To: Design team
From: Engineering manager
Subject: Kick-off, swing-arm press loading robot

Our dealers' customers still carry blanks by hand between small stamping presses. We need a floor-standing, four-axis swing-arm robot (lift, swing, reach and wrist) that takes a flat, oiled steel blank from one press and lays it in the next. We plan 300 a year. It is a middle-priced product: cost matters, but not above uptime.

**Work**
- Blanks to 5 kg, with the wrist 1,250 mm from the swing axis. The wrist must draw back by at least 400 mm.
- At least 240 degrees of swing; the blank turns at least 90 degrees each way.
- Pick-up and lay-down heights of 1,000 to 1,250 mm, plus 80 mm to lift clear.
- Six 5 kg blanks a minute between presses 180 degrees apart, two shifts a day.
- Blanks placed repeatably to 0.2 mm.
- The front 350 mm enters the die and may be at most 130 mm high, gripper included.

**Space and supply**
- Floor space 600 x 800 mm, electrics included. While it turns, the arm's tail stays within 550 mm of the swing axis.
- Mass 200 kg, for light floors and small lift trucks.
- Single-phase 220 V, 3.05 kW of installed drive power; shop air at 5 bar through an 8 mm hose.
- Customers' own grippers fit a flange to ISO 9409-1-40-4-M6.

**Safety and surroundings**
- Stop functions to ISO 13849-1, PL d. A press may close only while the arm is clear of it.
- A blank must stay held if power or air fails.
- Oil mist and metal dust all day.
- Dealers install, level and service the robot with hand tools, and stock ordinary spares.

# The design

**What a 5 kg blank asks of the axes**

Oiled sheet slides before it drops, so grip limits acceleration. I choose eight 22 mm suction cups. At -80 kPa their 21 mm lips hold 8 x 346 mm² x 0.08 MPa = 222 N. With a friction of 0.5 and 6 m/s² sideways, the blank asks 5 x (9.81 + 6/0.5) = 109 N, half of that. So 6 m/s² is the limit for every move with 5 kg, stops included.

The cups' middle lies 285 mm beyond the wrist, so the blank's radius is 1,535 mm. At 100 degrees/s it feels 4.7 m/s² inward, which leaves 3.8 m/s² for braking and a stop in 0.7 s. That is the loaded swing speed at full reach; 225 degrees/s is for light blanks and the way back.

**Reaching into a press without an elbow**

Two jointed links of 625 mm would reach 1,250 mm. Drawn back to 850 mm, their elbow would stand √(625² - 425²) = 458 mm to one side, among the press columns. A straight slide stays in line.

A ram through a fixed guide at the head would hang about 1,160 mm free at full reach. I fix a beam to the swing joint instead and run the upper arm along it on a saddle. The wrist is then always 887 mm from the front guide block, and the same tube sags less than half as much, since sag grows with the cube of length.

The saddle travels 500 mm, which puts the wrist at 750 to 1,250 mm. Behind the axis, the reach motor's corner is the farthest point, at √(422² + 207²) = 470 mm.

**Lifting the column, not the wrist**

A 5 kg lift unit at the wrist would add 5 x 1.25² = 7.8 kg m² to a swing inertia that I estimate at 22. I lift the whole column instead. About 73 kg then moves, blank included, but the lift's mass stays off the arm.

A 25 mm ball screw with 20 mm lead is driven 1:1 by a 1.5 kW motor. Its 4.8 N m gives 2π x 4.8/0.02 x 0.9 = 1,350 N. Lifting at 5 m/s² needs 73 x 14.8 = 1,080 N. In such a lift the four size 25 blocks see about 375 N m, or 375/(0.116 x 2) = 1.6 kN each, against 26.5 kN.

**Swing, reach and wrist drives**

The swing needs 22 x 2.5 rad/s² = 55 N m. An 80:1 strain wave reducer gives 118 N m rated, and its own crossed roller bearing carries the arm. I take the hollow size, so that the arm's cables and air rise through its middle.

The reach moves about 17 kg and needs 102 N at 6 m/s². A 400 W motor with a 3:1 gearhead and a 24-tooth pulley gives 180 N and 2 m/s.

The wrist motor and gearhead weigh 2.6 kg. I stand them near the arm's rear and drive the wrist by a belt inside the tube, which saves 2.6 x (1.25² - 0.56²) = 3.2 kg m². The belt sets the torque limit: 28 N m on a 31.8 mm radius is 880 N. A long-nosed gearhead carries that pull at mid shaft, where it is rated for 2,800 N.

**A thin front end**

Only a flat tool plate with its cups and vacuum fittings enters the die. From cup lips to stem tops it is 106 mm high. The wrist spindle is hollow and passes the vacuum hose, and its flange is the ISO pattern. The recess is 6 mm deep, as 4 mm would keep out an ordinary gripper's spigot. The wrist's stop pin is part of the spindle and stands 1 mm clear of the gripper's plate, so a customer's gripper needs no pin of its own.

The upper arm is an 80 x 50 x 3 mm aluminium tube. Two inner bars carry its load past the slot for the wrist pulley. Blank and tool bend the tube by about 0.6 mm at the wrist (65 N and 18 N m on a free length of 741 mm, I = 308,000 mm⁴). The 6 mm tool plate adds about 2 mm. Both repeat with the same blank and are taught in.

**Castings where the loads meet**

At 300 a year, sand patterns suit the three large parts. The body joins base plate, wall and rail ribs, and the carriage is grey iron. Both have at least 1 degree of draft, 4 mm fillets and about 3 mm of stock on most milled faces. The column moves, so it is cast in A356: with 8 mm walls it weighs about 7.7 kg, against 20.6 kg in iron.

The body is A356 too and weighs about 27 kg. In iron it would weigh 72 kg and bring the robot to 219 kg. The softer metal bends more: with the arm straight ahead and the lift at the top, 375 x 9.81/14.8 = 249 N m lean the wall by 249,000 x 560/(72,000 x 3,500,000) = 0.00055, which is 0.7 mm at the wrist. That repeats with the same blank and is taught in, so the ribs need no more metal for it. The softer wall also sways more after a swing, which can't be taught in; whether it settles in time is to be tested.

The beam is an extrusion, about 250 m a year from one die, with the belt's two runs inside it. Most brackets, housings and plates are aluminium, milled, turned or cut by laser. Most covers are 1.5 mm steel sheet, cut by laser or punched, folded where needed and powder coated. None of these needs a moulding tool.

**Running out of travel**

Each axis has a stop beyond its range. Polyurethane buffers close the lift, and 59 J shock absorbers catch the 34 J of the loaded slide. The swing has a limit switch 2 degrees past its range and padded steel flanks 22 degrees later. A pin and pads stop the wrist. Lift and swing motors have spring-applied brakes.

**Keeping the blank, and keeping the press open**

The suction valve is normally open and the ejector has a non-return valve, so neither loss of power nor loss of air releases the blank at once. An inductive safety switch sees the slide itself over the last 40 mm of its way back. Each press has its own permit, through two force-guided relays. A 24 V hold-up module keeps control alive while the axes brake; then two contactors cut the power.

**Cables, dirt and spares**

One drag chain serves the lift and one the reach. Covers, a rubber wiper on three sides of the column and a filter mat at the fan keep much of the dirt out of the electrics and the lift. The lift's four blocks and nut share one grease point behind a plug; each reach block has its own nipple. Motors, belts, bearings, guides and cups are catalogue items.

**Building and servicing it**

The body stands on its feet first. Rails, screw, lift motor and carriage follow, then the column. The swing drive is built on the bench and lowered in as one unit. Seat, beam, upper arm and tool go on top. Cabinet and hood close last. Levelling nuts are reached under the skirt, the column has an access cover, and a pin hole on each axis sets its encoder.

**Check against the brief**

- Payload and reach: met; 5 kg at 1,250 mm, with half the cups' hold in reserve. Draw-back: met, 500 mm against 400.
- Swing and wrist: met, 270 degrees against 240, and 110 degrees each way against 90.
- Heights: met; the cup lips travel from 954 to 1,354 mm, and 1,000 to 1,330 is asked.
- Die height: met, 106 mm of 130.
- Six a minute: to be tested. Swings of 2.5 and 1.5 s, four reach strokes of 460 mm (2.2 s), as the press permit needs from full reach, and four lifts of 80 mm (1.0 s) make 7.2 s, which leaves 2.8 s for gripping and the presses.
- Two shifts: to be tested, chiefly on reducer and belts.
- Placing to 0.2 mm: to be tested, with the body's sway after a swing.
- Floor space: met, about 525 x 730 mm of 600 x 800, with regulator, hose and sockets. Tail: met, 470 mm of 550.
- Mass: met. My estimate is 174 kg of the 200, electrics included; the A356 body saves 45 kg against iron.
- Supply: met; the motors add up to 3.05 kW on 220 V, and the air regulator takes the 8 mm hose. Tool flange: met; a gripper centres in the recess, as the root of the stop pin covers part of the flange's rim.
- PL d and press permits: designed in two channels, to be validated. Blank held on failure: to be tested for how long.
- Oil and dust: to be tested.
- Hand tools and ordinary spares: met for levelling and covers. Changing the swing and wrist belts, deep inside column and tube, is to be tested.
- Price: not costed.

I see four weak spots and accept only the last. The cup lips lie level with the beam's underside, so a blank wider than about 410 mm, turned by 90 degrees, must be turned with the arm run out. That stays open until the dealers name their customers' widest blank; if the presses leave no room for such a turn, longer cup stems must carry the blank under the beam, within the 24 mm that the die height still allows. A swing overrun at top speed with a dead drive overloads the pad, and stop and reducer must then be inspected. The brake may close too late to help, so a larger stop that absorbs all 174 J of the loaded arm has to be worked out, at some cost in room on the column. If the lift belt breaks at full height, the fall brings about 305 J, the buffers' squeeze included, to buffers estimated at 300 J, so only friction in the screw covers the difference. The screw needs a spring-applied brake of its own, above 73 x 9.81 x 0.02/2π = 2.3 N m, that closes at every stop and when the belt breaks. Its seat under the screw, among the buffers, and a way to sense the break have to be worked out. Both needs are missed: the model that follows has neither the larger swing stop nor the screw's brake, and its release waits for both. And a full 5 kg blank never swings at top speed.

design.py (build123d, millimetres) builds the pieces and their assembly, and ends with product, the parts list, where each made piece names the folder of its shop programs. Its other words: bodies: what moves as one, the first standing still; joins: how the copies of a body hold; joints: a tree, each at 0 in the pose drawn; loops: pins that close a linkage; couples: gears, screws, belts and cables; cables: drawn only; order: each copy with the way it comes from, and how far; show: about six seconds of the product at work; stands: false if it is held, hung or bolted down; mounted: what a wall, door or bench holds; yearly: how many are made in a year; spec: the ratings, loads, sizes and flows of such a product; drives: what moves each axis; tools: tool points with their payload; unit: two parts of one bought reducer or screw. Part 1 of 6:

FILE: design.py
"""Four-axis swing-arm press loading robot: lift, swing, reach and wrist; 5 kg, with the wrist 1250 mm out."""
import contextlib
import functools
import math

from build123d import *


# ---------------------------------------------------------------- axes, as posed
LIFT_RANGE = (-190, 210)  # 400 stroke
SWING_POSE, SWING_HOME, SWING_HALF = -37, -90, 135  # the arm's heading, straight ahead, and half of the swing
WRIST_U = 1025  # wrist from the swing axis; u runs along the arm, v across it
REACH_RANGE = (750 - WRIST_U, 1250 - WRIST_U)
WRIST_HALF = 110

# ---------------------------------------------------------------- covers
SHEET, BEND_R = 1.5, 1.5
CAB_W, CAB_FRONT, CAB_SEAM, CAB_BACK, CAB_CHAMFER = 420, -180, 185, 525, 80
CAB_LOW, CAB_TOP = 30, 800
CAB_IN, CAB_RIM = CAB_W / 2 - SHEET, CAB_TOP - SHEET
SEAM_GAP = 1
HOOD_SCREW_Y, HOOD_SCREW_Z = 176, (40, 282, 530, 778)
LOUVRE_L, LOUVRE_W, LOUVRE_H = 70, 16, 6
LOUVRES = [(y, 555 + 30 * k) for y in (-18, 92) for k in range(5)]  # on the far side too
COLUMN_GAP, TOP_PLATE_W, TOP_PLATE_SCREWS = 4, 240, (-112, -80, 80, 112)
WIPER_T, WIPER_W, WIPER_GAP, WIPER_R = 3, 18, 0.5, 4
CAB_FLANGE, CAB_FLANGE_LOW = 26, 90
CAB_SCREWS = [(x, z) for x in (-195, 195) for z in (130, 320, 510)]  # from the front, through the cast wall
CAB_DOWELS = [(-195, 220), (195, 220)]  # the cabinet hangs on them until its screws are in
FLOOR_Z, FLOOR_T, PLUG_HOLE = 100, 2.5, 40  # plugged holes let a socket reach the nuts of the rear studs
HOOD_FLOOR_Z, HOOD_FLOOR_Y, HOOD_EAR_X, HOOD_EAR_Y = 77, -35, 190, 160  # shuts the hood from below, over the base plate's edge
HATCH_W, HATCH_H, HATCH_Z, HATCH_LAP = 330, 550, 475, 22  # service opening in the back
HATCH_SCREWS = [(x, z) for x in (-177, 177) for z in (-270, -90, 90, 270)]
HATCH_VENTS = [(x, 114 + 14 * k) for x in (-105, -35, 35, 105) for k in range(10)]
FAN_Y, FAN_Z, FAN_SIDE, FAN_T, FAN_BORE, GUARD_SIDE, GUARD_T = 364, 218, 120, 38, 115, 124, 10
FAN_HOLES = [(a * 52.5, b * 52.5) for a in (-1, 1) for b in (-1, 1)]  # 120 mm fan, holes 105 apart
INLET_Z, INLET_X = 140, {"mains": -50, "pendant": -95, "guard": -140, "first press": -185, "line": 140, "next press": 185}  # M20 holes in the back
REGULATOR, AIR_INLET = (470, 330), (345, 338)  # outside, on the far side
REGULATOR_HOLES = [(-22, 34), (22, 34)]
AIR_SUPPLY_D, AIR_HOSE_D = 8, 6  # the inlet steps the hose down
SWITCH_Y, STOP_Z, MAIN_Z = 440, 720, 620  # 22 mm holes in the far side

FOOT_T, FOOT_W, FOOT_IN, FOOT_OUT, FOOT_HOLE_X, FOOT_JACK_Y, FOOT_ANCHOR = 15, 100, 19, 81, 62, 30, 9
STUDS = [(x, y) for x in (-170, 170) for y in (-13, 250)]
STUD_L, STUD_SEAT, STUD_LAND, STUD_HOLE = 95, (51, 69), 55, 17.5
STUD_SLEEVE = 15  # it brings each levelling nut down into the gap under the skirt; the studs are locked in their feet
DRAFT, CAST_FILLET, STOCK = 1, 4, 3
BASE_W, BASE_Z, BASE_FRONT, BASE_BACK = 400, (45, 75), -50, 288
WALL_W, WALL_T, WALL_TOP, LUG_L, LOW_LUG_Z = 410, 16, 795, 40, 32
WALL_Y = CAB_SEAM - WALL_T
RIB_W, RIB_TOP, RIB_RELIEF, LIP_H = 40, 750, 5, 4
WINDOWS = {70: [(x, z) for x in (-150, 150) for z in (150, 500, 660)] + [(150, 290), (150, 395)], 80: [(0, z) for z in (250, 365, 480, 595)]}  # cables and air, by diameter
HARNESS_X, HARNESS_Z = 150, 500
LOOP_CLIP, LOOP_CLIP_OFFSET, POST_L = 30, 23, 60  # a clip on a post grips the cables under the column
CARRIAGE_POST = (-LOOP_CLIP_OFFSET, 220)
BODY_EARTH, CARRIAGE_EARTH, FLOOR_EARTH = (115, 190), (42, 242), (-40, 310)

# ---------------------------------------------------------------- lift
RAIL_PITCH = 60
LIFT_GUIDE = dict(w=23, h=22, waist=16.6, hole=7, head=11, sink=9, top=40, gap=5.5, block=48, body=48, flange=10, length=84, steel=58, bx=35, by=35, deep=8, port=34)
LIFT_RAIL_L, LIFT_RAIL_X, LIFT_RAIL_Z, LIFT_RAIL_HOLES = 640, 75, 430, 11
COLUMN_W, COLUMN_FRONT, COLUMN_BACK = 184, -127, 77
RAIL_SEAT_Y = COLUMN_BACK + LIFT_GUIDE["top"]
LIFT_RAIL_SCREWS = [(s * LIFT_RAIL_X, LIFT_RAIL_Z + RAIL_PITCH * (k - LIFT_RAIL_HOLES // 2)) for s in (-1, 1) for k in range(LIFT_RAIL_HOLES)]
CARRIAGE_Z, CARRIAGE_H, CARRIAGE_W, CARRIAGE_T, GUSSET_T, CARRIAGE_SINK = 310, 280, 204, 18, 15, 5
NECK_W, NECK_H = 180, 30  # the top of the carriage rises into the hole in the hood
LIFT_BLOCKS = [(s * LIFT_RAIL_X, z) for s in (-1, 1) for z in (58, 174)]  # heights on the carriage
LIFT_BLOCK_SCREWS = [(x + a * LIFT_GUIDE["by"] / 2, z + b * LIFT_GUIDE["bx"] / 2) for x, z in LIFT_BLOCKS for a in (-1, 1) for b in (-1, 1)]
DECK_SEAT, CABLE_HOLE_Y, CABLE_HOLE_D, SPOT_D, DECK_SPOT_D = 16, -75, 60, 16, 22
SCREW_Y, SCREW_D, SCREW_LEAD, JOURNAL_D, SCREW_END_D = 116, 25, 20, 20, 15
SCREW_LOW, SCREW_HIGH, SCREW_TOP = 138, 702, 784  # the two shoulders and the driven end
SCREW_BEARING = (20, 42, 12)  # two 7004 back to back, and a 6004
NUT_Z, NUT_D, NUT_L, NUT_FLANGE, NUT_FLAT, NUT_FLANGE_T = 385, 47, 57, 74, 56, 12
NUT_SCREWS = [(30 * math.cos(math.radians(a)), 30 * math.sin(math.radians(a))) for a in (60, 120, 240, 300)]
BRACKET_W, BRACKET_H = 100, 40
BRACKET_SCREWS = [(x, z) for x in (-38, 38) for z in (10, 30)]
PAD_Y, SUPPORT_FRONT, SUPPORT_SCREW_X, SUPPORT_DOWEL_X = 156, 26, 29, 42
# The loaded lift has 158 J at top speed. Down, the carriage lands after 7 on two buffers on the base plate, which take 300 J in 20.
# Up, two buffers on the nut bracket meet the fixed block after 5. They take 159 J in 15, which is 30 % of their height, and the weight takes 14 J; no brake is counted.
LOWER_BUFFER, LOWER_BUFFERS = (40, 40, 8), [(-32, 68), (32, 68)]  # diameter, height, stud
UPPER_BUFFER, UPPER_BUFFERS = (30, 50, 8), [(-35, 21), (35, 21)]
FLOAT_Z, FLOAT_H, FIXED_Z, FIXED_H, RETAINER_GAP = 123, 22, 690, 35.5, 0.5  # the bearings stand proud of the fixed block, so that the retainer clamps them
FLOAT_SCREWS = [(s * SUPPORT_SCREW_X, FLOAT_H / 2) for s in (-1, 1)]
FIXED_SCREWS = [(s * SUPPORT_SCREW_X, z) for s in (-1, 1) for z in (9, 27)]
FLOAT_DOWELS, FIXED_DOWELS = [[(s * SUPPORT_DOWEL_X, z) for s in (-1, 1)] for z in (FLOAT_H / 2, 18)]
LIFT_ZERO = (-SUPPORT_DOWEL_X, FLOAT_Z + FLOAT_H / 2 - CARRIAGE_Z - LIFT_RANGE[0])  # at the lowest place a pin passes through the carriage into the floating block
RETAINER_SIDE, RETAINER_T, RETAINER_BORE, SLEEVE_L = 50, 6, 36, 8
RETAINER_SCREWS = [(a * 19, b * 19) for a in (-1, 1) for b in (-1, 1)]
LIFT_MOTOR = dict(side=100, length=165, cap=22, flange=14, pcd=115, screw=8, pilot=95, shaft=19, shaft_l=55, key=6)
LIFT_MOTOR_X, LIFT_MOTOR_Z, LIFT_TEETH, LIFT_BELT_W, LIFT_BELT_Z = 155, 732, 32, 20, 772
SHELF_W, SHELF_T, SHELF_FRONT, SHELF_H, SHELF_Y, SHELF_BORE = 102, 12, 54, 56, 166, 66
SHELF_SLOTS, TENSION = [(-38, 21), (38, 21), (38, 38)], 4  # a key passes under and beside the belt; the slots tighten it by this much
LIFT_CHAIN_LINKS, LIFT_CHAIN_FIXED_Z, LIFT_CHAIN_MOVING_Z = 10, 400, 395  # a drag chain hangs between wall and carriage; the heights of its end pins
CHAIN_PLATE_T, CHAIN_PLATE_RIM, CHAIN_SPACER_L, CHAIN_PLATE_SCREWS = 4, 8, 16, [(-94, 104), (-94, 128)]
# A distributor on the carriage shares grease among the four blocks and the nut. With the lift at its lowest, its nipple stands behind a plug in the hood's far side.
DISTRIBUTOR_SIDE, DISTRIBUTOR_Z, DISTRIBUTOR_H, DISTRIBUTOR_SCREWS = 30, 10, 68, [(0, 42), (0, 60)]  # heights on the carriage
GREASE_OUTLETS, OUTLET_L = {"lower": 33, "upper": 51, "nut": 69}, 6
GREASE_INLET, EXTENSION_L, EXTENSION_STUD = (36, 18), 100, 7
ELBOW_SIDE, ELBOW_RISE, ELBOW_REACH = 9, 8, 12
GREASE_TUBE, GREASE_BEND, GREASE_HOLE, GREASE_X = 4, 12.5, 8, 46

# ---------------------------------------------------------------- column and swing
COLUMN_Z, COLUMN_TOP, CAP_T = CARRIAGE_Z + CARRIAGE_H, 1040, 18
COLUMN_H, COLUMN_D, COLUMN_Y = COLUMN_TOP - CAP_T - COLUMN_Z, COLUMN_BACK - COLUMN_FRONT, (COLUMN_BACK + COLUMN_FRONT) / 2
COLUMN_WALL, COLUMN_FLANGE, LUG_H, LUG_X, LUG_Y = 8, 16, 26, 65, 42
COLUMN_MOUTH = (76, 130, -42)  # width, length and middle of the opening in its foot
COLUMN_SCREWS = [(s * 53, y) for s in (-1, 1) for y in (-105, -32, 42)]
COLUMN_DOWELS = [(-53, 5), (53, -68)]
CAP_SCREWS = [(s * 78, y) for s in (-1, 1) for y in (-113, 63)]
CAP_DOWELS = [(-78, 46), (78, -96)]
DOOR_R, DOOR_SPAN, DOOR_Z, DOOR_T, DOOR_OPEN_R, DOOR_SCREW_R = 57, 100, 772, 3, 43, 50
DOOR_SCREWS = [(a * DOOR_SCREW_R, s * (DOOR_SPAN / 2 + (0 if a else DOOR_SCREW_R))) for s in (-1, 1) for a in (-1, 0, 1)]
FRONT_SCREW = (85, 1015)
FIXTURE_HOLES = [(COLUMN_Y + a * 30, DOOR_Z - COLUMN_Z + b * 55) for a in (-1, 1) for b in (-1, 1)]  # in the far wall; set screws shut them after milling
RING_D, RING_H = 147, 17
REDUCER_BODY, REDUCER_FLANGE_T, REDUCER_DEPTH, REDUCER_OUT, REDUCER_OUT_D = 115, 11, 32.5, 25, 97  # size 32 hollow unit
REDUCER_PCD, OUTPUT_PCD, INPUT_PCD, INPUT_D, INPUT_LOW, REDUCER_BORE, REDUCER_SHAFT, OUTPUT_PILOT = 132, 72, 45, 54, 39.5, 36, 44, 49
REDUCER_Z, SWING_RATIO = COLUMN_TOP + RING_H, 80
# The loaded arm and its rotor have 174 J at top speed and full reach. 2 degrees past its range the seat covers a limit switch, on which the drive brakes with 304 N m
# and the brake closes at once. The dog runs free for 22 degrees more, in which the drive can take 117 J and the brake 66 J; then it meets a pad, which takes 7 J in 3.
SWING_RUN_OFF, SWING_PAD, SWING_PAD_T, SWING_PAD_Z = 24, 16, 10, 44  # the pad has 3 to swell into above and below
STOP_W, STOP_FRONT, STOP_BACK, STOP_H, STOP_UNDERCUT = 54, 76, 112, 54, 34  # behind the rings
STOP_FLANK, STOP_CORNER = (60, 82), 4.2  # the ends of a flank, measured along the dog
STOP_SINK, STOP_SCREWS, STOP_DOWELS, STOP_TAB = 11, [(-16, 99), (16, 99)], [(0, 84), (0, 106)], (56, 29)  # a tab of the cap carries it
LIMIT_W, LIMIT_H, LIMIT_L, LIMIT_Y, LIMIT_SINK, LIMIT_SCREWS = 10, 8, 30, 85, 3.2, [(0, 11), (0, 20)]  # it lies in the stop's top and looks up; screws from its face
LIMIT_PLAY, LIMIT_LEAD, LIMIT_LEAD_HOLE = 0.2, (55, 60), 8
SWING_ZERO, HUB_DOWEL = (22, 84), (0, 44)  # with the arm straight ahead a pin passes up through cap and stop into the seat
SWING_MOTOR = dict(side=80, length=127, cap=20, flange=8, pcd=90, screw=5, pilot=70, shaft=19, shaft_l=35, key=6)
SWING_MOTOR_Y, SWING_MOTOR_Z, SWING_TEETH, SWING_BELT_Z, BELT_W = -67.5, 980, 38, 1008.5, 15
MOUNT_W, MOUNT_L, MOUNT_FLOOR, MOUNT_INSIDE = 124, 90, 9, 90
MOUNT_SCREWS = [(s * 53.5, y) for s in (-1, 1) for y in (-32, 22)]
HUB_Z, HUB_D, HUB_H, HUB_SPIGOT, HUB_PILOT, HUB_PILOT_H, HUB_RELIEF = REDUCER_Z + REDUCER_OUT, 100, 13, 1.8, 60, 3, 46
TUBE_D, TUBE_BORE, TUBE_L, TUBE_COLLAR, TUBE_COLLAR_H, TUBE_Z = 33, 29, 100, 40, 3, 1089
SEAT_Z, SEAT_L, SEAT_W, SEAT_H, SEAT_FLOOR, SEAT_CHAMFER = HUB_Z + HUB_H, 176, 116, 36, 10, 6
SEAT_POCKET, SEAT_MOUTH = (-76, 50, -42, 42), 56
SEAT_RELIEF_U, SEAT_RELIEF = -52, 4  # the underside steps up at the rear, so that only its front trips the limit switch
BUNDLE_W, BUNDLE_H, BUNDLE_Z = 20, 13, 12  # the leads as they cross the seat's floor
GRIP_AT, GRIP_SCREWS = (-55, 3.2), [(0, -17), (0, 17)]  # the grip keeps the swing's twist inside the column
SEAT_SCREWS = [(a * 70, b * 49.5) for a in (-1, 1) for b in (-1, 1)]
SEAT_DOWELS = [(-30, -50), (30, 50)]
DOG_U, DOG_SIDE = 69, 20
DOG_TENON, DOG_R, DOG_PLAY = 22, 3.5, 0.06  # the dog stands in a socket in the seat

# ---------------------------------------------------------------- reach
DECK_Z, DECK_T, DECK_HALF = SEAT_Z + SEAT_H, 12, 184
BEAM_REAR, BEAM_FRONT, BEAM_W, BEAM_H = -362, 477, 54, 74
BEAM_Z = DECK_Z + DECK_T + BEAM_H / 2
BEAM_CELL = [(17, -27), (22, -22), (22, -12), (17, -7), (17, 3)]  # half of the belt's return cell
BEAM_CHANNEL = [(17, 8), (22, 13), (22, 21), (16, 27), (16, BEAM_H / 2)]
LEDGE_W, LEDGE_H, GROOVE_Z, BEAM_STOCK = 2, 3, 29, 0.6  # the rails' seats and ledges are milled
BEAM_SCREWS = [(u, v) for u in (-168, -110, 110, 168) for v in (-11, 11)]
BEAM_END_SCREWS = [(a * 21.5, b * 32) for a in (-1, 1) for b in (-1, 1)]
REACH_GUIDE = dict(w=20, h=17.5, waist=14.6, hole=6, head=9.5, sink=8.5, top=30, gap=4.6, block=63, body=42, flange=10, length=92.2, steel=65.2, bx=40, by=53, deep=10, port=15)
REACH_RAIL_L, REACH_RAIL_U, REACH_RAIL_HOLES = 800, 64, 14
REACH_RAIL_SCREWS = [REACH_RAIL_U + RAIL_PITCH * (k - (REACH_RAIL_HOLES - 1) / 2) for k in range(REACH_RAIL_HOLES)]
END_STOP_U, END_STOP_L, END_STOP_T, END_STOP_H, END_BUFFER = -346, 20, 29, 36, (23, 11)  # it keeps the near block on its rail when the far stop is off
RAIL_STOP_L, RAIL_STOP_T, RAIL_STOP_HUMP, RAIL_STOP_EAR, RAIL_STOP_GROOVE = 36, 55, 44, 10, (28, 18.5)  # two bridge the far rail
RAIL_STOP_SCREWS, RAIL_STOP_DOWELS = [(u, z) for u in (-11, 11) for z in (-31, 31)], [(0, -31), (0, 31)]
# The loaded slide has 34 J at top speed. At each end the long cheek meets a shock absorber for 59 J.
ABSORBER_D, ABSORBER_PITCH, ABSORBER_L, ABSORBER_STROKE, ABSORBER_BUTTON = 20, 1.5, 73, 15, 4  # M20 x 1.5
ABSORBER_V, ABSORBER_PROUD, OVERTRAVEL = 40, 6, 3
# The long cheek covers a safety switch over the last 40 of its way back, and only then is the arm clear of the dies.
CLEAR_ZONE, CLEAR_SWITCH_D, CLEAR_SWITCH_L, CLEAR_SWITCH_GAP = 40, 12, 45, 1.5  # M12 x 1
SWITCH_PLATE_T, SWITCH_PLATE_RIM, SWITCH_PLATE_SCREWS = 4, 13, [(0, -16), (0, 16)]  # on the rear rail stop
CLEAR_LEAD_D, LEAD_CLIP_OFFSET = 3, 7  # a clip under the plate's lower screw holds the switch's lead behind the slide's travel
ARM_MOTOR = dict(side=60, length=82, cap=22, flange=7, pcd=70, screw=4, pilot=50, shaft=14, shaft_l=30, key=5)
GEAR_L, GEAR_D, GEAR_FLANGE, GEAR_FLANGE_T, GEAR_ADAPTER, GEAR_SHAFT, GEAR_NECK, GEAR_SHAFT_L = 76, 58, 60, 8, 31, 14, 17, 37
DRIVE_HOUSING_L, REACH_TEETH, REACH_RATIO, DRIVE_BORE_DEPTH, BELT_WINDOW = 60, 24, 3, 40, (20, 42)
DRIVE_U = BEAM_REAR - DRIVE_HOUSING_L / 2
IDLER_HOUSING_L, IDLER_U, IDLER_POCKET, IDLER_SLIDE, AXLE_D, AXLE_SCREW_V = 68, 513, (26, 48, 60), 6, 12, 20
IDLER_BEARING, IDLER_SPACER = (12, 24, 6), 3  # 6901
TRAY_V, TRAY_W, TRAY_H, TRAY_REAR, TRAY_FRONT, TRAY_SCREWS = -100, 57, 38, -DECK_HALF, 270, (-60, 55, 170)
CHAIN_PITCH, CHAIN_H, CHAIN_W, CHAIN_IN, CHAIN_PIN, CHAIN_BEND, CHAIN_LINKS, CHAIN_RESTING = 46.5, 36, 52, 38, 14, 45, 20, 8
CHAIN_NECK, CHAIN_FLOOR, CHAIN_LIFT = 14, 4, 0.6
CHAIN_START, CHAIN_END, CHAIN_END_L = (-118, DECK_Z + DECK_T + SHEET + CHAIN_H / 2 + CHAIN_LIFT), (267, 1292), 61
CHAIN_END_SCREWS = [(-54, -12), (-54, 12), (-38, -12), (-38, 12)]
CHAIN_THROUGH_SCREWS = [(u, v) for u in (-54, -38) for v in (-22.5, 22.5)]  # the fixed end is screwed down through its sides
CLIP_U, DECK_NOTCH = -237, (-146, -112)  # the tray overhangs the deck's corner, where the chain's near screws take nuts
TIE_AT, TIE_BORE, TIE_W = 7, 15, 4.8  # a cable tie gathers the leads as they leave the chain

# ---------------------------------------------------------------- saddle, upper arm and wrist
BLOCK_U, CHEEK_L, CHEEK_T, CHEEK_LOW = 138, 76, 12, 32
CHEEK_V = BEAM_W / 2 + REACH_GUIDE["top"]
BLOCK_PITCH, LONG_CHEEK_T, REACH_ZERO_Z = 110, 15, -24  # a second block trails on the far rail, and the pair carries the arm's moment
RAIL_STOP_OFF = CHEEK_L / 2 + OVERTRAVEL + ABSORBER_BUTTON + ABSORBER_STROKE + ABSORBER_PROUD + RAIL_STOP_L / 2
RAIL_STOP_U = (BLOCK_U + REACH_RANGE[0] - BLOCK_PITCH - RAIL_STOP_OFF, BLOCK_U + REACH_RANGE[1] + RAIL_STOP_OFF)
CHEEK_SCREWS = [(a * REACH_GUIDE["bx"] / 2, b * REACH_GUIDE["by"] / 2) for a in (-1, 1) for b in (-1, 1)]
SADDLE_Z, SADDLE_T, SADDLE_NOSE, SADDLE_BEVEL = 1221, 12, 146, 8
SADDLE_CHEEK_U, SADDLE_BAR_U, SADDLE_BELT_U = (-32, 0, 32), (-22, 52, 120), (-12, 12)  # from the block's middle
SADDLE_DOWEL_U = (-23, 23)  # two dowels in each cheek square the arm and take the swing's moment; the near cheek is faced to suit the width over the blocks
BELT_BLOCK_L, BELT_BLOCK_W, CLAMP_T, CLAMP_GROOVE_W, CLAMP_GROOVE_RUN = 70, 30, 8, 3, 13.5
CLAMP_SCREWS = [(a * 27.5, b * 10.5) for a in (-1, 1) for b in (-1, 1)]
ARM_Z, ARM_W, ARM_H, ARM_WALL, ARM_REAR, ARM_TIP = SADDLE_Z + SADDLE_T, 80, 50, 3, 94, 1076
ARM_MID, ARM_TOP = ARM_Z + ARM_H / 2, ARM_Z + ARM_H
BAR_L, BAR_T, BAR_H = 336, 12, 43.8  # the height is milled to suit each batch of tube
BAR_V = ARM_W / 2 - ARM_WALL - BAR_T / 2
BAR_SCREW_U, CHAIN_BRACKET_U, BOX_SCREW_U, BOX_SCREW_Z, REAR_CAP_T, REAR_CAP_Z = (132, 271, 410), (205, 230), (150, 245), 12, 5, 16
BOX_L, BOX_H, BOX_SKIRT, BOX_HOLE = 174, 78, 20, (37, 23, 28)
PLUG_EXIT, HOSE_EXIT = (0, 56, BOX_HOLE[2]), (-24, 24, 20)  # in its front; the motor's plugs pass the upper one
LID_Z, LID_OPENING, LID_SIZE, LID_SCREWS = 36, (110, 44), (142, 56), [(-63, 0), (63, 0)]  # on its far side
CHAIN_BRACKET_T, CHAIN_BRACKET_L, CHAIN_BRACKET_H, CHAIN_BRACKET_MID = 4, 44, 24, 218
WRIST_MOTOR_U, GEAR_PLATE_L, GEAR_PLATE_T, GEAR_PLATE_SLOT_U, WRIST_RATIO = 333, 116, 10, 44, 25
WRIST_TEETH, WRIST_BELT_W, PULLEY_HOLE = (24, 40), 20, 54
WRIST_SLACK, WRIST_TENSION = 8, 3  # the gearhead slides this far to take the belt, which is guided through a plugged hole below, and to tighten it
# The belt pulls 880 N at the middle of the gearhead's shaft, whose taper roller bearings in a long nose bear 2800 N there.
NOSE_D, NOSE_L, WRIST_SHAFT, WRIST_NECK, WRIST_SHAFT_L = 48, 19, 16, 22, 48
WRIST_HUB_D, WRIST_HUB_END, END_WASHER = 26, 48.5, (5.5, 22, 2)  # a screw in the shaft's end clamps the pulley against the shoulder
JACK_L, JACK_SCREW_L = 14, 30  # a set screw, threaded all along, in a block ahead of the plate pushes the belt tight
WRIST_BEARING = (20, 32, 7)  # 6804
WRIST_SPACER = 2.5  # the lock nut clamps inner rings, spacers and pulley solid; the upper spacer is ground to suit, for 0.02 of preload
HOUSING_D, HOUSING_T, HOUSING_SPIGOT, HOUSING_LIP, HOUSING_PCD = 60, 9, 38, 28, 48
FLANGE_D, FLANGE_T, FLANGE_Z, TOOL_PCD, TOOL_PILOT, RECESS_H = 50, 6, 1224, 40, 25, 6  # ISO 9409-1-40-4-M6: 50 h8 outside, 25 H7 recess, 6 H7 pin hole
SPINDLE_BORE, SPINDLE_NECK, SPINDLE_SHOULDER, CENTRING_PROUD = 10, 31, 23.5, 3.5
# The loaded wrist has 13 J at top speed. 3 degrees past its range a pin on the wrist spindle meets the end of a pad under the arm,
# which takes that in 12, 30 % of its length, and swells from 7 to 8.4 in a gap of 9.
WRIST_STOP_AT, WRIST_DOG_U, WRIST_DOG_D, WRIST_DOG_GAP, WRIST_STOP_T, WRIST_STOP_REAR = WRIST_HALF + 3, 39, 20, 1, 8, -82  # the gap keeps the pin off a gripper's plate
WRIST_PAD_W, WRIST_PAD_L, WRIST_PAD_H = 20, 40, 7
WRIST_STOP_SCREWS, WRIST_STOP_DOWELS, WRIST_ZERO = [(-74, -20), (-74, 20)], [(-74, -8), (-74, 8)], (-64, 0)  # with the tool in line a pin passes through the wrist plate into the stop
SPINDLE_THREAD_Z, SPINDLE_TOP, KEY_W, KEY_Z, KEY_L = 1280, 1287, 6, 1248, 20
EJECTOR_U, EJECTOR_V, GAUGE_U, GAUGE_V, TEE_U, VALVE_U, VALVE_V, JUNCTION_U, JUNCTION_V = 588, -16, 627, 14, 737, 212, 12, 210, -13
ARM_FITTINGS = {"ejector": [(EJECTOR_U + u, EJECTOR_V) for u in (30, 46)], "gauge": [(GAUGE_U + u, GAUGE_V + 13) for u in (-9, 9)], "tee": [(TEE_U - 10, 0)],
                "valve": [(VALVE_U + u, VALVE_V) for u in (-28, 0)], "junction": [(JUNCTION_U + u, JUNCTION_V) for u in (-26, 26)]}

# ---------------------------------------------------------------- tool, from the wrist axis
TOOL_T, WRIST_PLATE, WRIST_PLATE_W = 6, (-73, 82), 76
TOOL_Z = FLANGE_Z - 2 * TOOL_T
TOOL_OUTLINE = [(38, 38), (185, 30), (208, 56), (366, 56), (385, 24), (438, 24)]  # one half
TOOL_SCREWS = [(u, v) for u in (50, 72) for v in (-24, 24)]
STEM_U, STEM_V, HOSE_Z = (227, 272, 296, 347), 42, 1165
STEMS = [(u, s * STEM_V) for u in STEM_U for s in (-1, 1)]
CUP_D, CUP_LIP = 22, 21
HOSE_V, HOSE_SLOT, HOSE_HOLE_U, HOSE_HOLE_D, FILTER_U, RAIL_POSTS, TIE_U = 14, (98, 312), 391, 14, 342, (262, 322), 119

# ---------------------------------------------------------------- electrics; x and y as seen from the back
PANEL_W, PANEL_H, PANEL_Z, PANEL_T, PANEL_GAP, GROMMET_D = 360, 560, 485, 4, 12, 50
PANEL_SCREWS = [(x, z) for x in (-168, 168) for z in (217, 753)]
DRIVE_Z, DRIVE_H, CONTROL_SOCKET = 660, 150, -65
DRIVES = {"lift": (-125, 85, 170), "swing": (-38, 65, 170), "reach": (27, 40, 130), "wrist": (79, 40, 130)}  # place, width, depth
RESISTOR_X, MAINS_FILTER = 150, (145, 290)
SHORTING_X, SHORTING_Z, SHORTING_SIZE, SHORTING_HOLES = {"swing": 66, "reach": 86, "wrist": 106}, 515, (16, 60, 20), [(0, -37), (0, 37)]  # the dynamic brakes' resistors
DIN_RAILS = {"DIN rail": (-27, 270, 300), "Long DIN rail": (0, 400, 354)}  # place, height, length
DIN_W, DIN_H, DIN_HOLES = 35, 7.5, [(u, 0) for u in (-100, 0, 100)]  # top hat rail, EN 60715
MODULES = {"PLC": (27, 1, 150, 90, 83), "Safety relay": (127, 1, 45, 100, 110), "Safety extension": (161, 1, 22.5, 100, 110), "Permit relay": (-103, 1, 18, 90, 75),
           "Power supply": (-71, 1, 40, 90, 100), "Breaker": (80, 0, 36, 85, 70), "Control breaker": (109, 0, 18, 85, 70), "Contactor": (28, 0, 45, 80, 85),
           "Terminal row": (-85, 0, 60, 60, 45), "Hold-up module": (-149, 0, 54, 80, 110)}  # place, rail, width, height, depth
MODULE_COUNT, MODULE_GAP, TRANSFORMER_H = {"Contactor": 2, "Permit relay": 4}, 3, 160
BOARD_W, BOARD_H, BOARD_T, BOARD_AT, STANDOFF_H, PLUG_H = 110, 70, 1.6, (0, 510), 10, 9
BOARD_PLUGS = {"supply": (-44, 10), "lift brake": (-44, -12), "PLC": (-22, -26), "drives": (3, -26), "contactors": (25, -26), "arm": (44, 10), "swing brake": (44, -12)}
BOARD_HOLES = [(a * 50, b * 30) for a in (-1, 1) for b in (-1, 1)]
TRANSFORMER_AT, TRANSFORMER_SCREWS = (70, 420), [(a * 65, b * 60) for a in (-1, 1) for b in (-1, 1)]

# ---------------------------------------------------------------- threads, fits and belts
# Every screw in a moving link, set screws too, goes in with threadlocker of medium strength.
PITCH = {3: 0.5, 4: 0.7, 5: 0.8, 6: 1, 8: 1.25, 10: 1.5, 12: 1.75, 16: 2}
TAP_DRILL = {3: 2.5, 4: 3.3, 5: 4.2, 6: 5, 8: 6.8, 10: 8.5, 12: 10.2, 16: 14}
CLEAR = {3: 3.4, 4: 4.5, 5: 5.5, 6: 6.6, 8: 9, 10: 11}
SINK = {4: 8, 5: 9.5, 6: 11, 8: 14.5, 10: 17.5}
DOWEL_D, DOWEL_TIGHT, DOWEL_SLIP, LEAD_IN = 6, 5.99, 6.02, 0.5
ZERO_PIN, CLINCH_HOLE = 4.02, 6.4  # each axis is pinned at its zero to set its encoder; the hole for a clinch nut M5
BELT_PITCH, BELT_BACK, BELT_LAND, BELT_TOOTH, PULLEY_UNDER, PULLEY_GROOVE, PULLEY_FLANGE, PULLEY_HUB_L = 5, 1.17, 0.5, 1.9, 0.57, 2.16, 1.5, 8  # HTD 5M
KEY_PROUD = {5: 2, 6: 2.5}  # DIN 6885
CAP_HEAD = {3: (5.5, 2.5), 4: (7, 3), 5: (8.5, 4), 6: (10, 5), 8: (13, 6), 10: (16, 8), 12: (18, 10)}  # ISO 4762: head, key
BUTTON_HEAD = {3: (5.7, 1.65, 2), 4: (7.6, 2.2, 2.5), 5: (9.5, 2.75, 3)}  # ISO 7380: head, height, key
SUNK_HEAD = 6.72  # ISO 10642 M3
WASHER = {6: (6.4, 12, 1.6), 8: (8.4, 16, 1.6), 16: (17, 30, 3)}  # ISO 7089
TOOTHED_WASHER = {4: (4.3, 8, 0.5), 5: (5.3, 10, 0.6)}  # DIN 6798 A
NUT = {4: (7, 3.2), 10: (16, 5), 12: (18, 6), 16: (24, 14.8), 20: (26, 5)}  # flats, height
BEARING_LAND = {42: 27, 32: 23.8, 24: 15.8}  # the inner ring's outside, by the bearing's
GREASE_NIPPLE_D = 6  # thread, major diameter
GREASE_NIPPLE_DEEP = 5.5  # length of the thread
GREASE_NIPPLE_AF = 7  # hexagon, across flats
GREASE_NIPPLE_BODY = 3  # height of the hexagon
GREASE_NIPPLE_ANGLE = 0  # the head's lean from the thread's axis
GREASE_NIPPLE_Z = 3  # height at which the head's axis leaves the thread's
GREASE_NIPPLE_OUT = 0  # along the head's axis to its foot
GREASE_NIPPLE_HEAD = 6.5  # diameter of the head's bead, which the coupler grips
GREASE_PORT, GREASE_STUD, GREASE_TAP = GREASE_NIPPLE_D, GREASE_NIPPLE_DEEP, GREASE_NIPPLE_DEEP + 2  # every grease port takes a nipple DIN 71412

X, Y, Z = Vector(1, 0, 0), Vector(0, 1, 0), Vector(0, 0, 1)
CUT = Mode.SUBTRACT
ON_FLOOR, HANGING = (Align.CENTER, Align.CENTER, Align.MIN), (Align.CENTER, Align.CENTER, Align.MAX)


# ================================================================ features
def spot(point, way=Z, across=None):
    """A place whose z points along way."""
    return Plane(origin=point, x_dir=across, z_dir=way).location


def on_z(points, z, way=1):
    return [spot((x, y, z), Z * way, X) for x, y in points]


def on_y(points, y, way):
    return [spot((x, y, z), Y * way, X) for x, z in points]


def on_x(points, x, way):
    return [spot((x, y, z), X * way, Y) for y, z in points]


def circle_of(pcd, count, start=0):
    turns = [math.radians(start + 360 * k / count) for k in range(count)]
    return [(pcd / 2 * math.cos(t), pcd / 2 * math.sin(t)) for t in turns]


def shifted(points, a, b):
    return [(x + a, y + b) for x, y in points]


def mirrored(half):
    """A closed outline from its half above the x axis."""
    return [(x, -y) for x, y in half] + half[::-1]


def block(x0, x1, y0, y1, z0, z1, mode=Mode.ADD):
    with Locations(((x0 + x1) / 2, (y0 + y1) / 2, (z0 + z1) / 2)):
        Box(abs(x1 - x0), abs(y1 - y0), abs(z1 - z0), mode=mode)


def rod(d, z0, z1, mode=Mode.ADD):
    with Locations((0, 0, (z0 + z1) / 2)):
        Cylinder(d / 2, abs(z1 - z0), mode=mode)


def prism(sketch, plane, amount, mode=Mode.ADD):
    extrude(plane * sketch, amount=amount, dir=plane.z_dir, mode=mode)


def drafted(sketch, plane, amount, taper=DRAFT):
    """A prism that narrows away from its plane, as a pattern does."""
    add(plane.location * extrude(sketch, amount=amount, taper=taper, mode=Mode.PRIVATE))


def hexagon(flats, z0, z1, mode=Mode.ADD):
    with BuildSketch() as outline:
        RegularPolygon(flats / 2, 6, major_radius=False)
    prism(outline.sketch, Plane.XY.offset(z0), z1 - z0, mode)


def rectangle(x0, x1, y0, y1, r=0):
    with BuildSketch() as outline:
        with Locations(((x0 + x1) / 2, (y0 + y1) / 2)):
            Rectangle(abs(x1 - x0), abs(y1 - y0))
        if r:
            fillet(outline.vertices(), r)
    return outline.sketch


def turned(profile, mode=Mode.ADD):
    """Revolves the outline (diameter, z) about z."""
    with BuildSketch(Plane.XZ) as section:
        Polygon(*[(d / 2, z) for d, z in profile], align=None)
    revolve(section.sketch, Axis.Z, mode=mode)


def drill(places, d, depth):
    with Locations(*places):
        Cylinder(d / 2, depth, align=HANGING, mode=CUT)


def tap(places, size, depth, through=False):
    """A tapped hole; a blind one is drilled two and a half pitches deeper."""
    drill(places, size, depth)
    if not through:
        drill(places, TAP_DRILL[size], depth + 2.5 * PITCH[size])


def counterbore(places, size, depth, sink, d=None):
    drill(places, CLEAR[size], depth)
    drill(places, d or SINK[size], sink)


def lead_in(places, d):
    with Locations(*places):
        Cone(d / 2, d / 2 + LEAD_IN, LEAD_IN, align=HANGING, mode=CUT)


def seat(places, d, depth):
    """A bored or reamed hole with its lead-in."""
    drill(places, d, depth)
    lead_in(places, d)


def slots(places, width, play, depth, turn=0):
    with BuildSketch() as outline:
        SlotCenterToCenter(play, width, rotation=turn)
    for place in places:
        prism(outline.sketch, Plane(place), -depth, CUT)


def bent_section(line, t, r):
    """The section of a sheet whose outside follows line and turns left at each corner."""
    points = [Vector(*p) for p in line]
    normals = [Z.cross((b - a).normalized()) for a, b in zip(points, points[1:])]
    mitres = [normals[0], *((m + n) / (1 + m.dot(n)) for m, n in zip(normals, normals[1:])), normals[-1]]
    inside = [p + m * t for p, m in zip(points, mitres)]
    with BuildSketch() as section:
        Polygon(*[(p.X, p.Y) for p in points + inside[::-1]], align=None)
        for corners, radius in ((inside[1:-1], r), (points[1:-1], r + t)):
            fillet([v for v in section.vertices() if any((Vector(v) - c).length < 1e-3 for c in corners)], radius)
    return section.sketch


def inside_edges(part, least=5):
    """The straight inside corners of a casting, for its fillets."""
    solid, found = part.solid(), []
    for edge in part.edges().filter_by(GeomType.LINE):
        if edge.length > least:
            ring = Plane(edge @ 0.5, z_dir=edge % 0.5)
            if sum(solid.is_inside(ring.from_local_coords((x, y, 0))) for x, y in circle_of(1, 8, 20)) > 5:
                found.append(edge)
    return found


def facing_front(y):
    """A sketch plane with x across and z up that is drawn toward the front."""
    return Plane.XZ.offset(-y)


# ================================================================ feet and body
@functools.cache
def make_foot():
    with BuildPart() as foot:
        prism(rectangle(-FOOT_IN, FOOT_OUT, -FOOT_W / 2, FOOT_W / 2, 3), Plane.XY, FOOT_T)
        tap(on_z([(0, 0)], FOOT_T), 16, FOOT_T, through=True)
        tap(on_z([(FOOT_HOLE_X, -FOOT_JACK_Y), (FOOT_HOLE_X, FOOT_JACK_Y)], FOOT_T), 12, FOOT_T, through=True)  # jack screws
        drill(on_z([(FOOT_HOLE_X, 0)], FOOT_T), FOOT_ANCHOR, FOOT_T)
    return foot.part


RAIL_LOW, RIB_FACE = LIFT_RAIL_Z - LIFT_RAIL_L / 2, RAIL_SEAT_Y - LIP_H - STOCK
PADS = [(FLOAT_Z - 2, FLOAT_Z + FLOAT_H + 2), (FIXED_Z - 2, FIXED_Z + FIXED_H + 2)]
PAD_HALF = BRACKET_W / 2 + 1
SHELF_PAD = (LIFT_MOTOR_X - 48, LIFT_MOTOR_X + 48, LIFT_MOTOR_Z + 8, LIFT_MOTOR_Z + SHELF_H)
TOP_LUG = 190
SUPPORT_DOWELS = shifted(FLOAT_DOWELS, 0, FLOAT_Z) + shifted(FIXED_DOWELS, 0, FIXED_Z)
BUFFER_SEATS = [Pos(x, y, BASE_Z[1] - (CAB_SEAM - y) * math.tan(math.radians(DRAFT))) * Rot(DRAFT, 0, 0) for x, y in LOWER_BUFFERS]  # square to the drafted plate
LIFT_CHAIN_SCREWS = [(v - HARNESS_X, LIFT_CHAIN_FIXED_Z - u) for u, v in CHAIN_THROUGH_SCREWS]


def body_casting():
    """Base plate, wall and two ribs as poured, parted at the wall's back."""
    parting, root = facing_front(CAB_SEAM), sum(BASE_Z) / 2
    with BuildPart() as casting:
        for s in (-1, 1):
            drafted(rectangle(s * LIFT_RAIL_X - RIB_W / 2, s * LIFT_RAIL_X + RIB_W / 2, root, RIB_TOP), facing_front(WALL_Y), WALL_Y - RIB_FACE)
        with BuildSketch(Plane.YZ):  # the ribs stand back under the rails' ends
            Polygon((RIB_FACE - 1, 0), (RAIL_SEAT_Y + RIB_RELIEF, 0), (RAIL_SEAT_Y + RIB_RELIEF, RAIL_LOW - 8), (RIB_FACE - 1, RAIL_LOW + 5), align=None)
        extrude(amount=WALL_W / 2, both=True, mode=CUT)
        drafted(rectangle(-WALL_W / 2, WALL_W / 2, root, WALL_TOP), parting, WALL_T)
        base = rectangle(-BASE_W / 2, BASE_W / 2, *BASE_Z)
        drafted(base, parting, CAB_SEAM - BASE_FRONT)
        drafted(base, Plane(parting.origin, x_dir=-X, z_dir=Y), BASE_BACK - CAB_SEAM)
        for low, high in PADS:  # cross ribs under the screw's bearing blocks
            drafted(rectangle(-LIFT_RAIL_X, LIFT_RAIL_X, low, high), facing_front(WALL_Y), WALL_Y - PAD_Y + STOCK, 2 * DRAFT)
        fillet([e for e in inside_edges(casting.part) if abs(e.center().X) < BASE_W / 2 - 1], CAST_FILLET)
        drafted(rectangle(*SHELF_PAD, 4), facing_front(WALL_Y), WALL_Y - SHELF_Y + STOCK, 2 * DRAFT)
        for s in (-1, 1):  # lugs for the hood's screws
            for z in HOOD_SCREW_Z[1:]:
                drafted(rectangle(s * (WALL_W / 2 - 10), s * (CAB_IN + STOCK), z - LUG_L / 2, min(z + LUG_L / 2, WALL_TOP - 3)), parting, WALL_T)
            drafted(rectangle(s * (BASE_W / 2 - 10), s * CAB_IN, LOW_LUG_Z, LOW_LUG_Z + LUG_L), parting, WALL_T)  # the skirt's stays as cast
        drafted(rectangle(-TOP_LUG, TOP_LUG, WALL_TOP - 5, CAB_RIM + STOCK), parting, WALL_T)
        for d, places in WINDOWS.items():
            with Locations(*on_y(places, CAB_SEAM, -1)):
                Cone(d / 2, d / 2 + 1, WALL_T, align=ON_FLOOR, mode=CUT)
    return casting.part


def make_body():
    with BuildPart() as body:
        add(body_casting())
        for s in (-1, 1):  # rail seats, each against a shoulder
            block(s * PAD_HALF, s * (LIFT_RAIL_X + RIB_W / 2 + 2), RIB_FACE - 1, RAIL_SEAT_Y - LIP_H, RAIL_LOW - 6, RIB_TOP + 2, CUT)
            block(s * (LIFT_RAIL_X - LIFT_GUIDE["w"] / 2), s * (LIFT_RAIL_X + RIB_W / 2 + 2), RIB_FACE - 1, RAIL_SEAT_Y, RAIL_LOW - 6, RIB_TOP + 2, CUT)
            block(s * CAB_IN, s * CAB_W, WALL_Y - 1, CAB_SEAM + 1, RAIL_LOW, CAB_TOP, CUT)
        block(-CAB_W, CAB_W, WALL_Y - 1, CAB_SEAM + 1, CAB_RIM, CAB_TOP + 10, CUT)
        for low, high in PADS:
            block(-PAD_HALF, PAD_HALF, RAIL_SEAT_Y, PAD_Y, low - 1, high + 1, CUT)
        block(SHELF_PAD[0] - 1, SHELF_PAD[1] + 1, PAD_Y, SHELF_Y, SHELF_PAD[2] - 1, SHELF_PAD[3] + 1, CUT)
        tap(on_y(LIFT_RAIL_SCREWS, RAIL_SEAT_Y, -1), 6, 15)
        tap(on_y(shifted(FLOAT_SCREWS, 0, FLOAT_Z) + shifted(FIXED_SCREWS, 0, FIXED_Z), PAD_Y, -1), 8, 17)
        tap(on_y(shifted(SHELF_SLOTS, LIFT_MOTOR_X, LIFT_MOTOR_Z), SHELF_Y, -1), 8, CAB_SEAM - SHELF_Y, through=True)
        seat(on_y(SUPPORT_DOWELS, PAD_Y, -1), DOWEL_TIGHT, 10)
        tap(BUFFER_SEATS, LOWER_BUFFER[2], 15)
        drill(on_y(CAB_SCREWS, CAB_SEAM, 1), CLEAR[5], WALL_T)
        seat(on_y(CAB_DOWELS, CAB_SEAM, 1), DOWEL_TIGHT, WALL_T)
        tap(on_y(PANEL_SCREWS[:3], CAB_SEAM, 1), 6, WALL_T, through=True)
        tap(on_y(PANEL_SCREWS[3:], CAB_SEAM, 1), 6, 13)
        tap(on_y(LIFT_CHAIN_SCREWS, WALL_Y, -1), 4, WALL_T, through=True)
        tap(on_y([BODY_EARTH], CAB_SEAM, 1), 4, 10)
        for s in (-1, 1):
            tap(on_x([(HOOD_SCREW_Y, z) for z in HOOD_SCREW_Z], s * CAB_IN, s), 5, 12)
        tap(on_z([(x, HOOD_SCREW_Y) for x in TOP_PLATE_SCREWS], CAB_RIM), 4, 11)
        drill(on_z(STUDS, BASE_Z[1]), STUD_HOLE, BASE_Z[1] - BASE_Z[0])
        for cast_z, seat_z in zip(BASE_Z, STUD_SEAT):  # lands for the studs' nuts
            block(-CAB_W, CAB_W, BASE_FRONT, BASE_FRONT + STUD_LAND, cast_z, seat_z, CUT)
            block(-CAB_W, CAB_W, BASE_BACK - STUD_LAND, BASE_BACK, cast_z, seat_z, CUT)
    return body.part


# ================================================================ covers
HOOD_LINE = [(-CAB_W / 2, CAB_SEAM - SEAM_GAP), (-CAB_W / 2, CAB_FRONT + CAB_CHAMFER), (CAB_CHAMFER - CAB_W / 2, CAB_FRONT),
             (CAB_W / 2 - CAB_CHAMFER, CAB_FRONT), (CAB_W / 2, CAB_FRONT + CAB_CHAMFER), (CAB_W / 2, CAB_SEAM - SEAM_GAP)]
CAB_H, CAB_D = CAB_RIM - CAB_LOW, CAB_BACK - CAB_SEAM
COLUMN_HOLE = (COLUMN_W / 2 + COLUMN_GAP, COLUMN_FRONT - COLUMN_GAP, COLUMN_BACK + COLUMN_GAP)
GREASE_HATCH = (GREASE_INLET[0], CARRIAGE_Z + LIFT_RANGE[0] + GREASE_INLET[1])


def plain_hood():
    with BuildPart() as hood:
        prism(bent_section(HOOD_LINE, SHEET, BEND_R), Plane.XY, CAB_H)
        for s in (-1, 1):
            drill(on_x([(HOOD_SCREW_Y, z - CAB_LOW) for z in HOOD_SCREW_Z], s * CAB_W / 2, s), CLEAR[5], SHEET)
        drill(on_x(shifted([GREASE_HATCH], 0, -CAB_LOW), CAB_W / 2, 1), PLUG_HOLE, SHEET)
    return hood.part


def louvre_wedge(drop):
    """The form of one louvre, open along its lower edge; drop lowers it to the sheet's underside."""
    with BuildPart() as wedge:
        with BuildSketch(Plane.YZ):
            Polygon((-LOUVRE_W / 2, -SHEET - drop), (LOUVRE_W / 2, -SHEET - drop), (LOUVRE_W / 2, -drop), (-LOUVRE_W / 2, LOUVRE_H - drop), align=None)
        extrude(amount=LOUVRE_L / 2, both=True)
        with BuildSketch(Plane.XZ):
            Polygon(*[(x, z - drop) for z, x in mirrored([(-SHEET, LOUVRE_L / 2), (0, LOUVRE_L / 2), (LOUVRE_H, LOUVRE_L / 2 - LOUVRE_H)])[::-1]], align=None)
        extrude(amount=LOUVRE_W / 2, both=True, mode=Mode.INTERSECT)
    return wedge.part


def make_hood():
    outer, inner = louvre_wedge(0), louvre_wedge(SHEET)
    with BuildPart() as hood:
        add(plain_hood())
        with Locations(*[spot((s * CAB_W / 2, y, z - CAB_LOW), X * s, Y * s) for s in (-1, 1) for y, z in LOUVRES]):
            add(outer)
            add(inner, mode=CUT)
    return hood.part


def make_hood_top():
    half, front, back = COLUMN_HOLE
    with BuildPart() as top:
        with BuildSketch() as outline:
            Polygon(*HOOD_LINE, align=None)
            fillet(outline.vertices().filter_by_position(Axis.Y, CAB_FRONT - 1, 0), BEND_R + SHEET)
            add(rectangle(-half, half, front, CAB_SEAM + 10, 3), mode=CUT)
            add(rectangle(-TOP_PLATE_W / 2 - SEAM_GAP, TOP_PLATE_W / 2 + SEAM_GAP, back - SEAM_GAP, CAB_SEAM + 10, 2), mode=CUT)
        extrude(amount=SHEET)
    return top.part

def make_hood_floor():
    with BuildPart() as floor:
        with BuildSketch() as outline:
            Polygon(*HOOD_LINE, align=None)
            offset(amount=-SHEET, kind=Kind.INTERSECTION)
            fillet(outline.vertices().filter_by_position(Axis.Y, CAB_FRONT - 1, 0), BEND_R)
            add(rectangle(-HOOD_EAR_X, HOOD_EAR_X, HOOD_FLOOR_Y, CAB_SEAM + 10, 6), mode=CUT)
            add(rectangle(-CAB_W, CAB_W, HOOD_EAR_Y, CAB_SEAM + 10), mode=CUT)
        extrude(amount=SHEET)
    return floor.part


def make_top_plate():
    with BuildPart() as plate:
        prism(rectangle(-TOP_PLATE_W / 2, TOP_PLATE_W / 2, COLUMN_HOLE[2], CAB_SEAM - SEAM_GAP, 2), Plane.XY, SHEET)
        drill(on_z([(x, HOOD_SCREW_Y) for x in TOP_PLATE_SCREWS], SHEET), CLEAR[4], SHEET)
    return plate.part


def make_wiper():
    half, front = COLUMN_W / 2 + WIPER_GAP, COLUMN_FRONT - WIPER_GAP
    with BuildPart() as wiper:
        prism(rectangle(-half - WIPER_W, half + WIPER_W, front - WIPER_W, COLUMN_BACK, WIPER_R), Plane.XY, WIPER_T)
        block(-half, half, front, COLUMN_BACK, 0, WIPER_T, CUT)
    return wiper.part


def make_cabinet_shell():
    half = CAB_W / 2
    with BuildPart() as shell:
        prism(bent_section([(half - CAB_FLANGE, 0), (half, 0), (half, CAB_D), (-half, CAB_D), (-half, 0), (CAB_FLANGE - half, 0)], SHEET, BEND_R), Plane.XY.offset(CAB_LOW), CAB_H)
        block(-half, half, 0, BEND_R + SHEET, CAB_LOW, CAB_FLANGE_LOW, CUT)  # the flanges end above the base plate
        drill(on_y(CAB_SCREWS + CAB_DOWELS, 0, -1), CLINCH_HOLE, SHEET)
        prism(rectangle(-HATCH_W / 2, HATCH_W / 2, HATCH_Z - HATCH_H / 2, HATCH_Z + HATCH_H / 2, 10), facing_front(CAB_D), SHEET, CUT)
        drill(on_y(shifted(HATCH_SCREWS, 0, HATCH_Z), CAB_D, 1), CLINCH_HOLE, SHEET)
        drill(on_y([(x, INLET_Z) for x in INLET_X.values()], CAB_D, 1), 20.4, SHEET)
        drill(on_x([(SWITCH_Y - CAB_SEAM, z) for z in (STOP_Z, MAIN_Z)], half, 1), 22.4, SHEET)
        drill(on_x(shifted([AIR_INLET], -CAB_SEAM, 0), half, 1), 20.4, SHEET)
        drill(on_x(shifted(REGULATOR_HOLES, REGULATOR[0] - CAB_SEAM, REGULATOR[1]), half, 1), CLEAR[4], SHEET)
        drill(on_x([(FAN_Y - CAB_SEAM, FAN_Z)], -half, -1), FAN_BORE, SHEET)
        drill(on_x(shifted(FAN_HOLES, FAN_Y - CAB_SEAM, FAN_Z), -half, -1), CLEAR[4], SHEET)
    return shell.part


def make_cabinet_roof():
    with BuildPart() as roof:
        prism(rectangle(-CAB_W / 2, CAB_W / 2, 0, CAB_D, BEND_R + SHEET), Plane.XY, SHEET)
    return roof.part


def make_cabinet_floor():
    with BuildPart() as floor:
        prism(rectangle(-CAB_IN, CAB_IN, SHEET, CAB_D - SHEET, 3), Plane.XY, FLOOR_T)
        drill(on_z(shifted(TRANSFORMER_SCREWS, TRANSFORMER_AT[0], TRANSFORMER_AT[1] - CAB_SEAM), FLOOR_T), CLINCH_HOLE, FLOOR_T)
        drill(on_z(shifted(STUDS[1::2], 0, -CAB_SEAM), FLOOR_T), PLUG_HOLE, FLOOR_T)
        drill(on_z(shifted([FLOOR_EARTH], 0, -CAB_SEAM), FLOOR_T), CLEAR[4], FLOOR_T)
    return floor.part


def make_service_cover():
    w, h = HATCH_W / 2 + HATCH_LAP, HATCH_H / 2 + HATCH_LAP
    with BuildPart() as cover:
        prism(rectangle(-w, w, -h, h, 8), Plane.XY, SHEET)
        drill(on_z(HATCH_SCREWS, SHEET), CLEAR[5], SHEET)
        slots(on_z(HATCH_VENTS, SHEET), 5, 55, SHEET)
    return cover.part


DRIVE_SCREWS = [(x, DRIVE_Z + s * (DRIVE_H / 2 + 7)) for x in [d[0] for d in DRIVES.values()] + [RESISTOR_X] for s in (-1, 1)]
DIN_SCREWS = [hole for x, z, _ in DIN_RAILS.values() for hole in shifted(DIN_HOLES, x, z)]
SHORTING_SCREWS = [hole for x in SHORTING_X.values() for hole in shifted(SHORTING_HOLES, x, SHORTING_Z)]
FILTER_SCREWS = [(MAINS_FILTER[0], MAINS_FILTER[1] + s * 52) for s in (-1, 1)]
EARTH_STUD = (-120, 222)
GROMMETS = [(s * HARNESS_X, HARNESS_Z) for s in (-1, 1)]


def make_electrical_plate():
    with BuildPart() as plate:
        prism(rectangle(-PANEL_W / 2, PANEL_W / 2, PANEL_Z - PANEL_H / 2, PANEL_Z + PANEL_H / 2, 6), Plane.XY, PANEL_T)
        drill(on_z(PANEL_SCREWS, PANEL_T), CLEAR[6], PANEL_T)
        drill(on_z(GROMMETS, PANEL_T), GROMMET_D, PANEL_T)
        drill(on_z(shifted(BOARD_HOLES, *BOARD_AT), PANEL_T), 4.2, PANEL_T)  # clinch standoffs M3
        tap(on_z(DRIVE_SCREWS + DIN_SCREWS + FILTER_SCREWS + SHORTING_SCREWS + [EARTH_STUD], PANEL_T), 4, PANEL_T, through=True)
    return plate.part


def make_interface_board():
    with BuildPart() as board:
        prism(rectangle(-BOARD_W / 2, BOARD_W / 2, -BOARD_H / 2, BOARD_H / 2), Plane.XY, BOARD_T)
        drill(on_z(BOARD_HOLES, BOARD_T), 3.2, BOARD_T)
    return board.part


# ================================================================ lift
def support_block(height, screws, dowels):
    """A bearing block about the screw's axis, with its foot doweled to the body's pad."""
    with BuildPart() as support:
        block(-BRACKET_W / 2, BRACKET_W / 2, -SUPPORT_FRONT, PAD_Y - SCREW_Y, 0, height)
        drill(on_y(screws, -SUPPORT_FRONT, -1), CLEAR[8], SUPPORT_FRONT + PAD_Y - SCREW_Y)
        seat(on_y(dowels, PAD_Y - SCREW_Y, 1), DOWEL_SLIP, 10)
    return support.part


def make_floating_block():
    with BuildPart() as support:
        add(support_block(FLOAT_H, FLOAT_SCREWS, FLOAT_DOWELS))
        seat(on_z([(0, 0)], FLOAT_H), SCREW_BEARING[1], FLOAT_H)
        drill(on_y(FLOAT_DOWELS[:1], -SUPPORT_FRONT, -1), ZERO_PIN, 10)
    return support.part


def make_fixed_block():
    with BuildPart() as support:
        add(support_block(FIXED_H, FIXED_SCREWS, FIXED_DOWELS))
        seat(on_z([(0, 0)], FIXED_H), SCREW_BEARING[1], 2 * SCREW_BEARING[2] - RETAINER_GAP)
        drill(on_z([(0, 0)], FIXED_H), RETAINER_BORE, FIXED_H)
        tap(on_z(RETAINER_SCREWS, FIXED_H), 5, 12)
    return support.part


def make_bearing_retainer():
    with BuildPart() as retainer:
        prism(rectangle(-RETAINER_SIDE / 2, RETAINER_SIDE / 2, -RETAINER_SIDE / 2, RETAINER_SIDE / 2, 4), Plane.XY, RETAINER_T)
        drill(on_z([(0, 0)], RETAINER_T), RETAINER_BORE, RETAINER_T)
        drill(on_z(RETAINER_SCREWS, RETAINER_T), CLEAR[5], RETAINER_T)
    return retainer.part


def make_nut_bracket():
    half = SCREW_Y - COLUMN_BACK
    with BuildPart() as bracket:
        block(-BRACKET_W / 2, BRACKET_W / 2, -half, half - 3, 0, BRACKET_H)
        seat(on_z([(0, 0)], 0, -1), NUT_D, BRACKET_H)
        tap(on_z(NUT_SCREWS, 0, -1), 6, 15)
        tap(on_y(BRACKET_SCREWS, -half, -1), 8, 17)
        tap(on_z(UPPER_BUFFERS, BRACKET_H), UPPER_BUFFER[2], 15)
    return bracket.part


def motor_holes(motor):
    return circle_of(motor["pcd"], 4, 45)


def make_lift_motor_bracket():
    back = SHELF_Y - SCREW_Y
    with BuildPart() as bracket:
        block(-SHELF_W / 2, SHELF_W / 2, -SHELF_FRONT, back, 0, SHELF_T)
        block(-SHELF_W / 2, SHELF_W / 2, back - SHELF_T, back, 0, SHELF_H)
        seat(on_z([(0, 0)], 0, -1), LIFT_MOTOR["pilot"], 3.5)
        drill(on_z([(0, 0)], 0, -1), SHELF_BORE, SHELF_T)
        tap(on_z(motor_holes(LIFT_MOTOR)[2:], 0, -1), 8, SHELF_T, through=True)
        tap(on_z(motor_holes(LIFT_MOTOR)[:2], 0, -1), 8, 14)
        slots(on_y(SHELF_SLOTS, back, 1), CLEAR[8], TENSION, SHELF_T)
    return bracket.part


CARRIAGE_SPOTS = [(6, LIFT_BLOCK_SCREWS, CARRIAGE_SINK), (8, shifted(BRACKET_SCREWS, 0, NUT_Z - CARRIAGE_Z), 2)]
BLOCK_PORTS = [z + s * LIFT_GUIDE["length"] / 2 for (_, z), s in zip(LIFT_BLOCKS, (-1, 1))]  # each block is greased from its outer end
GREASE_LEVELS, NUT_TUBE_X = {"lower": GREASE_OUTLETS["lower"], "upper": BLOCK_PORTS[1] + ELBOW_RISE}, NUT_FLAT / 2 + ELBOW_RISE
GREASE_HOLES = [(s * GREASE_X, z) for s in (-1, 1) for z in GREASE_LEVELS.values()] + [(NUT_TUBE_X, GREASE_OUTLETS["nut"])]
